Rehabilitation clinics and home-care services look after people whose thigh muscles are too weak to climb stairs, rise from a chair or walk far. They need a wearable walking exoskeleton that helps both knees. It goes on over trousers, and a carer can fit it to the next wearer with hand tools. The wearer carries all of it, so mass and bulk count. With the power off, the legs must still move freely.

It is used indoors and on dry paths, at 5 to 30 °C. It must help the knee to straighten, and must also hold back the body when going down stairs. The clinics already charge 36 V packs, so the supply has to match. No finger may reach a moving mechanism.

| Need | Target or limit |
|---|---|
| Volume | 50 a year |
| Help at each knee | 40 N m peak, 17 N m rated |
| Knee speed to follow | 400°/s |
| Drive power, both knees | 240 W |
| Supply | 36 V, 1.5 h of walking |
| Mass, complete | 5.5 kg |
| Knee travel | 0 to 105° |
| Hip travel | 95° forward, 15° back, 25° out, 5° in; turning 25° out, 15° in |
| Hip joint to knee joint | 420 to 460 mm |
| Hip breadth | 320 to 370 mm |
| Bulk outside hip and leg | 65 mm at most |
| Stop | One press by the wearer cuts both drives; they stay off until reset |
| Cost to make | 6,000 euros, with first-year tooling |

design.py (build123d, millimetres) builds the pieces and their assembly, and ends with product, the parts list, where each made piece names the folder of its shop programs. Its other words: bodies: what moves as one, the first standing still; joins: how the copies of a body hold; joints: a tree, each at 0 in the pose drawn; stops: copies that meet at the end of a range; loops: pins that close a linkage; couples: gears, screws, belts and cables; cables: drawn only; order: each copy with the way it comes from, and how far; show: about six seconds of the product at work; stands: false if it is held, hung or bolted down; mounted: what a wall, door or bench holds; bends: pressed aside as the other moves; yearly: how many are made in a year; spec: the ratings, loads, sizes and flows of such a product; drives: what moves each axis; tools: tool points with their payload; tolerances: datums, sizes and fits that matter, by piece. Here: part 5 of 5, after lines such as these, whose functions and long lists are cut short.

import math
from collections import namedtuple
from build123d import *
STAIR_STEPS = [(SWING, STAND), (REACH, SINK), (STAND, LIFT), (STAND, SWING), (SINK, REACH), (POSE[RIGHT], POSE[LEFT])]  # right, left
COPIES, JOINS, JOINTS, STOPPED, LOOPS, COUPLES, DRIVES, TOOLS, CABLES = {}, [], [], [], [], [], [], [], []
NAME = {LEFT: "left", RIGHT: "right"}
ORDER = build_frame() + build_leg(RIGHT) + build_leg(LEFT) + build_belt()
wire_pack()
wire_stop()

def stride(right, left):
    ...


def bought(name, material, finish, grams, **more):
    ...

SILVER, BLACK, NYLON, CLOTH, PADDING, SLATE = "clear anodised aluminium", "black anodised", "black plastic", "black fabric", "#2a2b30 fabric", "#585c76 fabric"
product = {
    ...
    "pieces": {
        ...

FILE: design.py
        "Cuff tape": bought("sew-on hook-and-loop tape, 25 wide, 105 long, both halves", "fabric", CLOTH, 2, flexible=True),
        "Cap screw M2x6": {"bought": "ISO4762 M2x6", "finish": "stainless steel"},
        "Cap screw M2x20": {"bought": "ISO4762 M2x20", "finish": "stainless steel"},
        "Cap screw M3x8": {"bought": "ISO4762 M3x8", "finish": "stainless steel"},
        "Cap screw M3x12": {"bought": "ISO4762 M3x12", "finish": "stainless steel"},
        "Cap screw M4x25": {"bought": "ISO4762 M4x25", "finish": "stainless steel"},
        "Cap screw M5x12": {"bought": "ISO4762 M5x12", "finish": "stainless steel"},
        "Button screw M2.5x5": {"bought": "ISO7380 M2.5x5", "finish": "stainless steel"},
        "Button screw M2.5x6": {"bought": "ISO7380 M2.5x6", "finish": "stainless steel"},
        "Button screw M2.5x8": {"bought": "ISO7380 M2.5x8", "finish": "stainless steel"},
        "Button screw M3x6": {"bought": "ISO7380 M3x6", "finish": "stainless steel"},
        "Button screw M3x8": {"bought": "ISO7380 M3x8", "finish": "stainless steel"},
        "Button screw M4x6": {"bought": "ISO7380 M4x6", "finish": "stainless steel"},
        "Button screw M4x8": {"bought": "ISO7380 M4x8", "finish": "stainless steel"},
        "Button screw M4x10": {"bought": "ISO7380 M4x10", "finish": "stainless steel"},
        "Button screw M4x12": {"bought": "ISO7380 M4x12", "finish": "stainless steel"},
        "Button screw M5x16": {"bought": "ISO7380 M5x16", "finish": "stainless steel"},
        "Button screw M5x22": {"bought": "ISO7380 M5x22", "finish": "stainless steel"},
        "Sunk screw M3x10": {"bought": "ISO10642 M3x10", "finish": "stainless steel"},
        "Sunk screw M4x10": {"bought": "ISO10642 M4x10", "finish": "stainless steel"},
        "Sunk screw M4x12": {"bought": "ISO10642 M4x12", "finish": "stainless steel"},
        "Sunk screw M4x16": {"bought": "ISO10642 M4x16", "finish": "stainless steel"},
        "Sunk screw M5x16": {"bought": "ISO10642 M5x16", "finish": "stainless steel"},
        "Sunk screw M5x20": {"bought": "ISO10642 M5x20", "finish": "stainless steel"},
        "Set screw": {"bought": "ISO4026 M3x4"},
        "Tapping screw": {"bought": "TAPPING 2.2x6.5"},
        "Lock nut": {"bought": "ISO4035 M6x0.75"},
        "Insert M3": {"bought": "INSERT M3x4"},
        "Insert M4": {"bought": "INSERT M4x6"},
        "Washer M3": {"bought": "ISO7089 M3"},
        "Washer M4": {"bought": "ISO7089 M4"},
        "Clinch nut": {"bought": "CLINCH M3"},
        "Standoff": {"bought": "STANDOFF M2.5x5"},
        "Cuff rivet": {"bought": "RIVET 4x9.8"},
        "Harness rivet": {"bought": "RIVET 4x4.3"},
    },
    "bodies": {body: [f"{name}-{k}" for name, places in COPIES.items() for k, (on, _) in enumerate(places, 1) if on == body] for body in ("trunk", *[joint["moves"] for joint in JOINTS])},
    "joins": JOINS,
    "joints": JOINTS,
    "stops": STOPPED,
    "loops": LOOPS,
    "couples": COUPLES,
    "bends": [  # webbing and foam give way in a deep squat
        *[[f"Calf strap-{k}", f"{cuff}-{k}"] for k in (1, 2) for cuff in ("Thigh cuff", "Cuff band")],
        *[[f"Strap pad-{k}", f"Buckle plug 30-{2 * k - 1}"] for k in (1, 2)],
        *[[f"Thigh strap-{k}", f"Buckle {half} 50-1"] for k in (1, 2) for half in ("socket", "plug")],
    ],
    # Each crank is screwed to its yoke, and their two dowel holes are drilled and reamed through both in one jig; the two stay a numbered pair.
    "tolerances": {"together": [["Crank", f"Yoke {side}"] for side in NAME.values()]},
    "drives": DRIVES,
    "tools": TOOLS,
    # Battery: 36 V, with a 10 A fuse on the power board. The power switch feeds the 12 V converter (1 A) of the main board and of the two relays' coils.
    # The 36 V motor rail (7 A peak) comes through the power relay (16 A) and a transistor in series; the main board turns the transistor on.
    # The stop button on the left hip opens the coils with one contact and the transistor's gate circuit with the other, by the stop lead.
    # The second relay holds both coils by its own contact, so the rail stays off after a stop until the reset button on the pack is pressed.
    # The coils' 12 V is also the stop line. It goes to the main board, and by each loom to the converter that makes all of a driver's gate and logic supply.
    # Braking current reaches the battery only through a third transistor, which shuts at 41.8 V and opens again under 39.5 V; a diode feeds the rail meanwhile.
    # Its thermistor goes to the main board, which warns from 50 C and eases the braking from 55 C, on level ground only; its cut-out lies in the coils' circuit, and never takes the clamp away.
    # Each loom carries 36 V (the driver limits it to 3.5 A), CAN and the stop line to a driver board, which has a crystal for CAN, and makes its own 12 V and 3.3 V.
    # The driver drives the motor (4.9 A rated, 11.5 A peak a phase, each phase measured both ways) by a 15 A plug and a lead of three cores of 20 AWG.
    # It reads the motor's encoder and thermistor by a lead of their own, and the driver plate by a thermistor on the board; it warns from 50 C there, and the assist fades from 55 C, on level ground only.
    # It reads the knee encoder by the knee lead (100 mA limit), and through a bus buffer there (40 mA limit) and the shank lead the shank board:
    # strain gauge, motion sensor and, by the insole lead, two force cells.
    # The encoder board has a plug of four pins for the knee lead and one of five for the shank lead; the shank board four for the gauge and three for the insole.
    "cables": CABLES,
    "order": ORDER,
    "show": [{"move": stride(*step), "seconds": 1} for step in STAIR_STEPS],
    "stands": False,
    "mounted": ["Waist band-1"],
    "spec": {"grams": 5500, "volts": 36, "watts": 240, "run_hours": 1.5, "loads": [{"joint": f"{side} knee", "newton_metres": 40} for side in NAME.values()]},
}
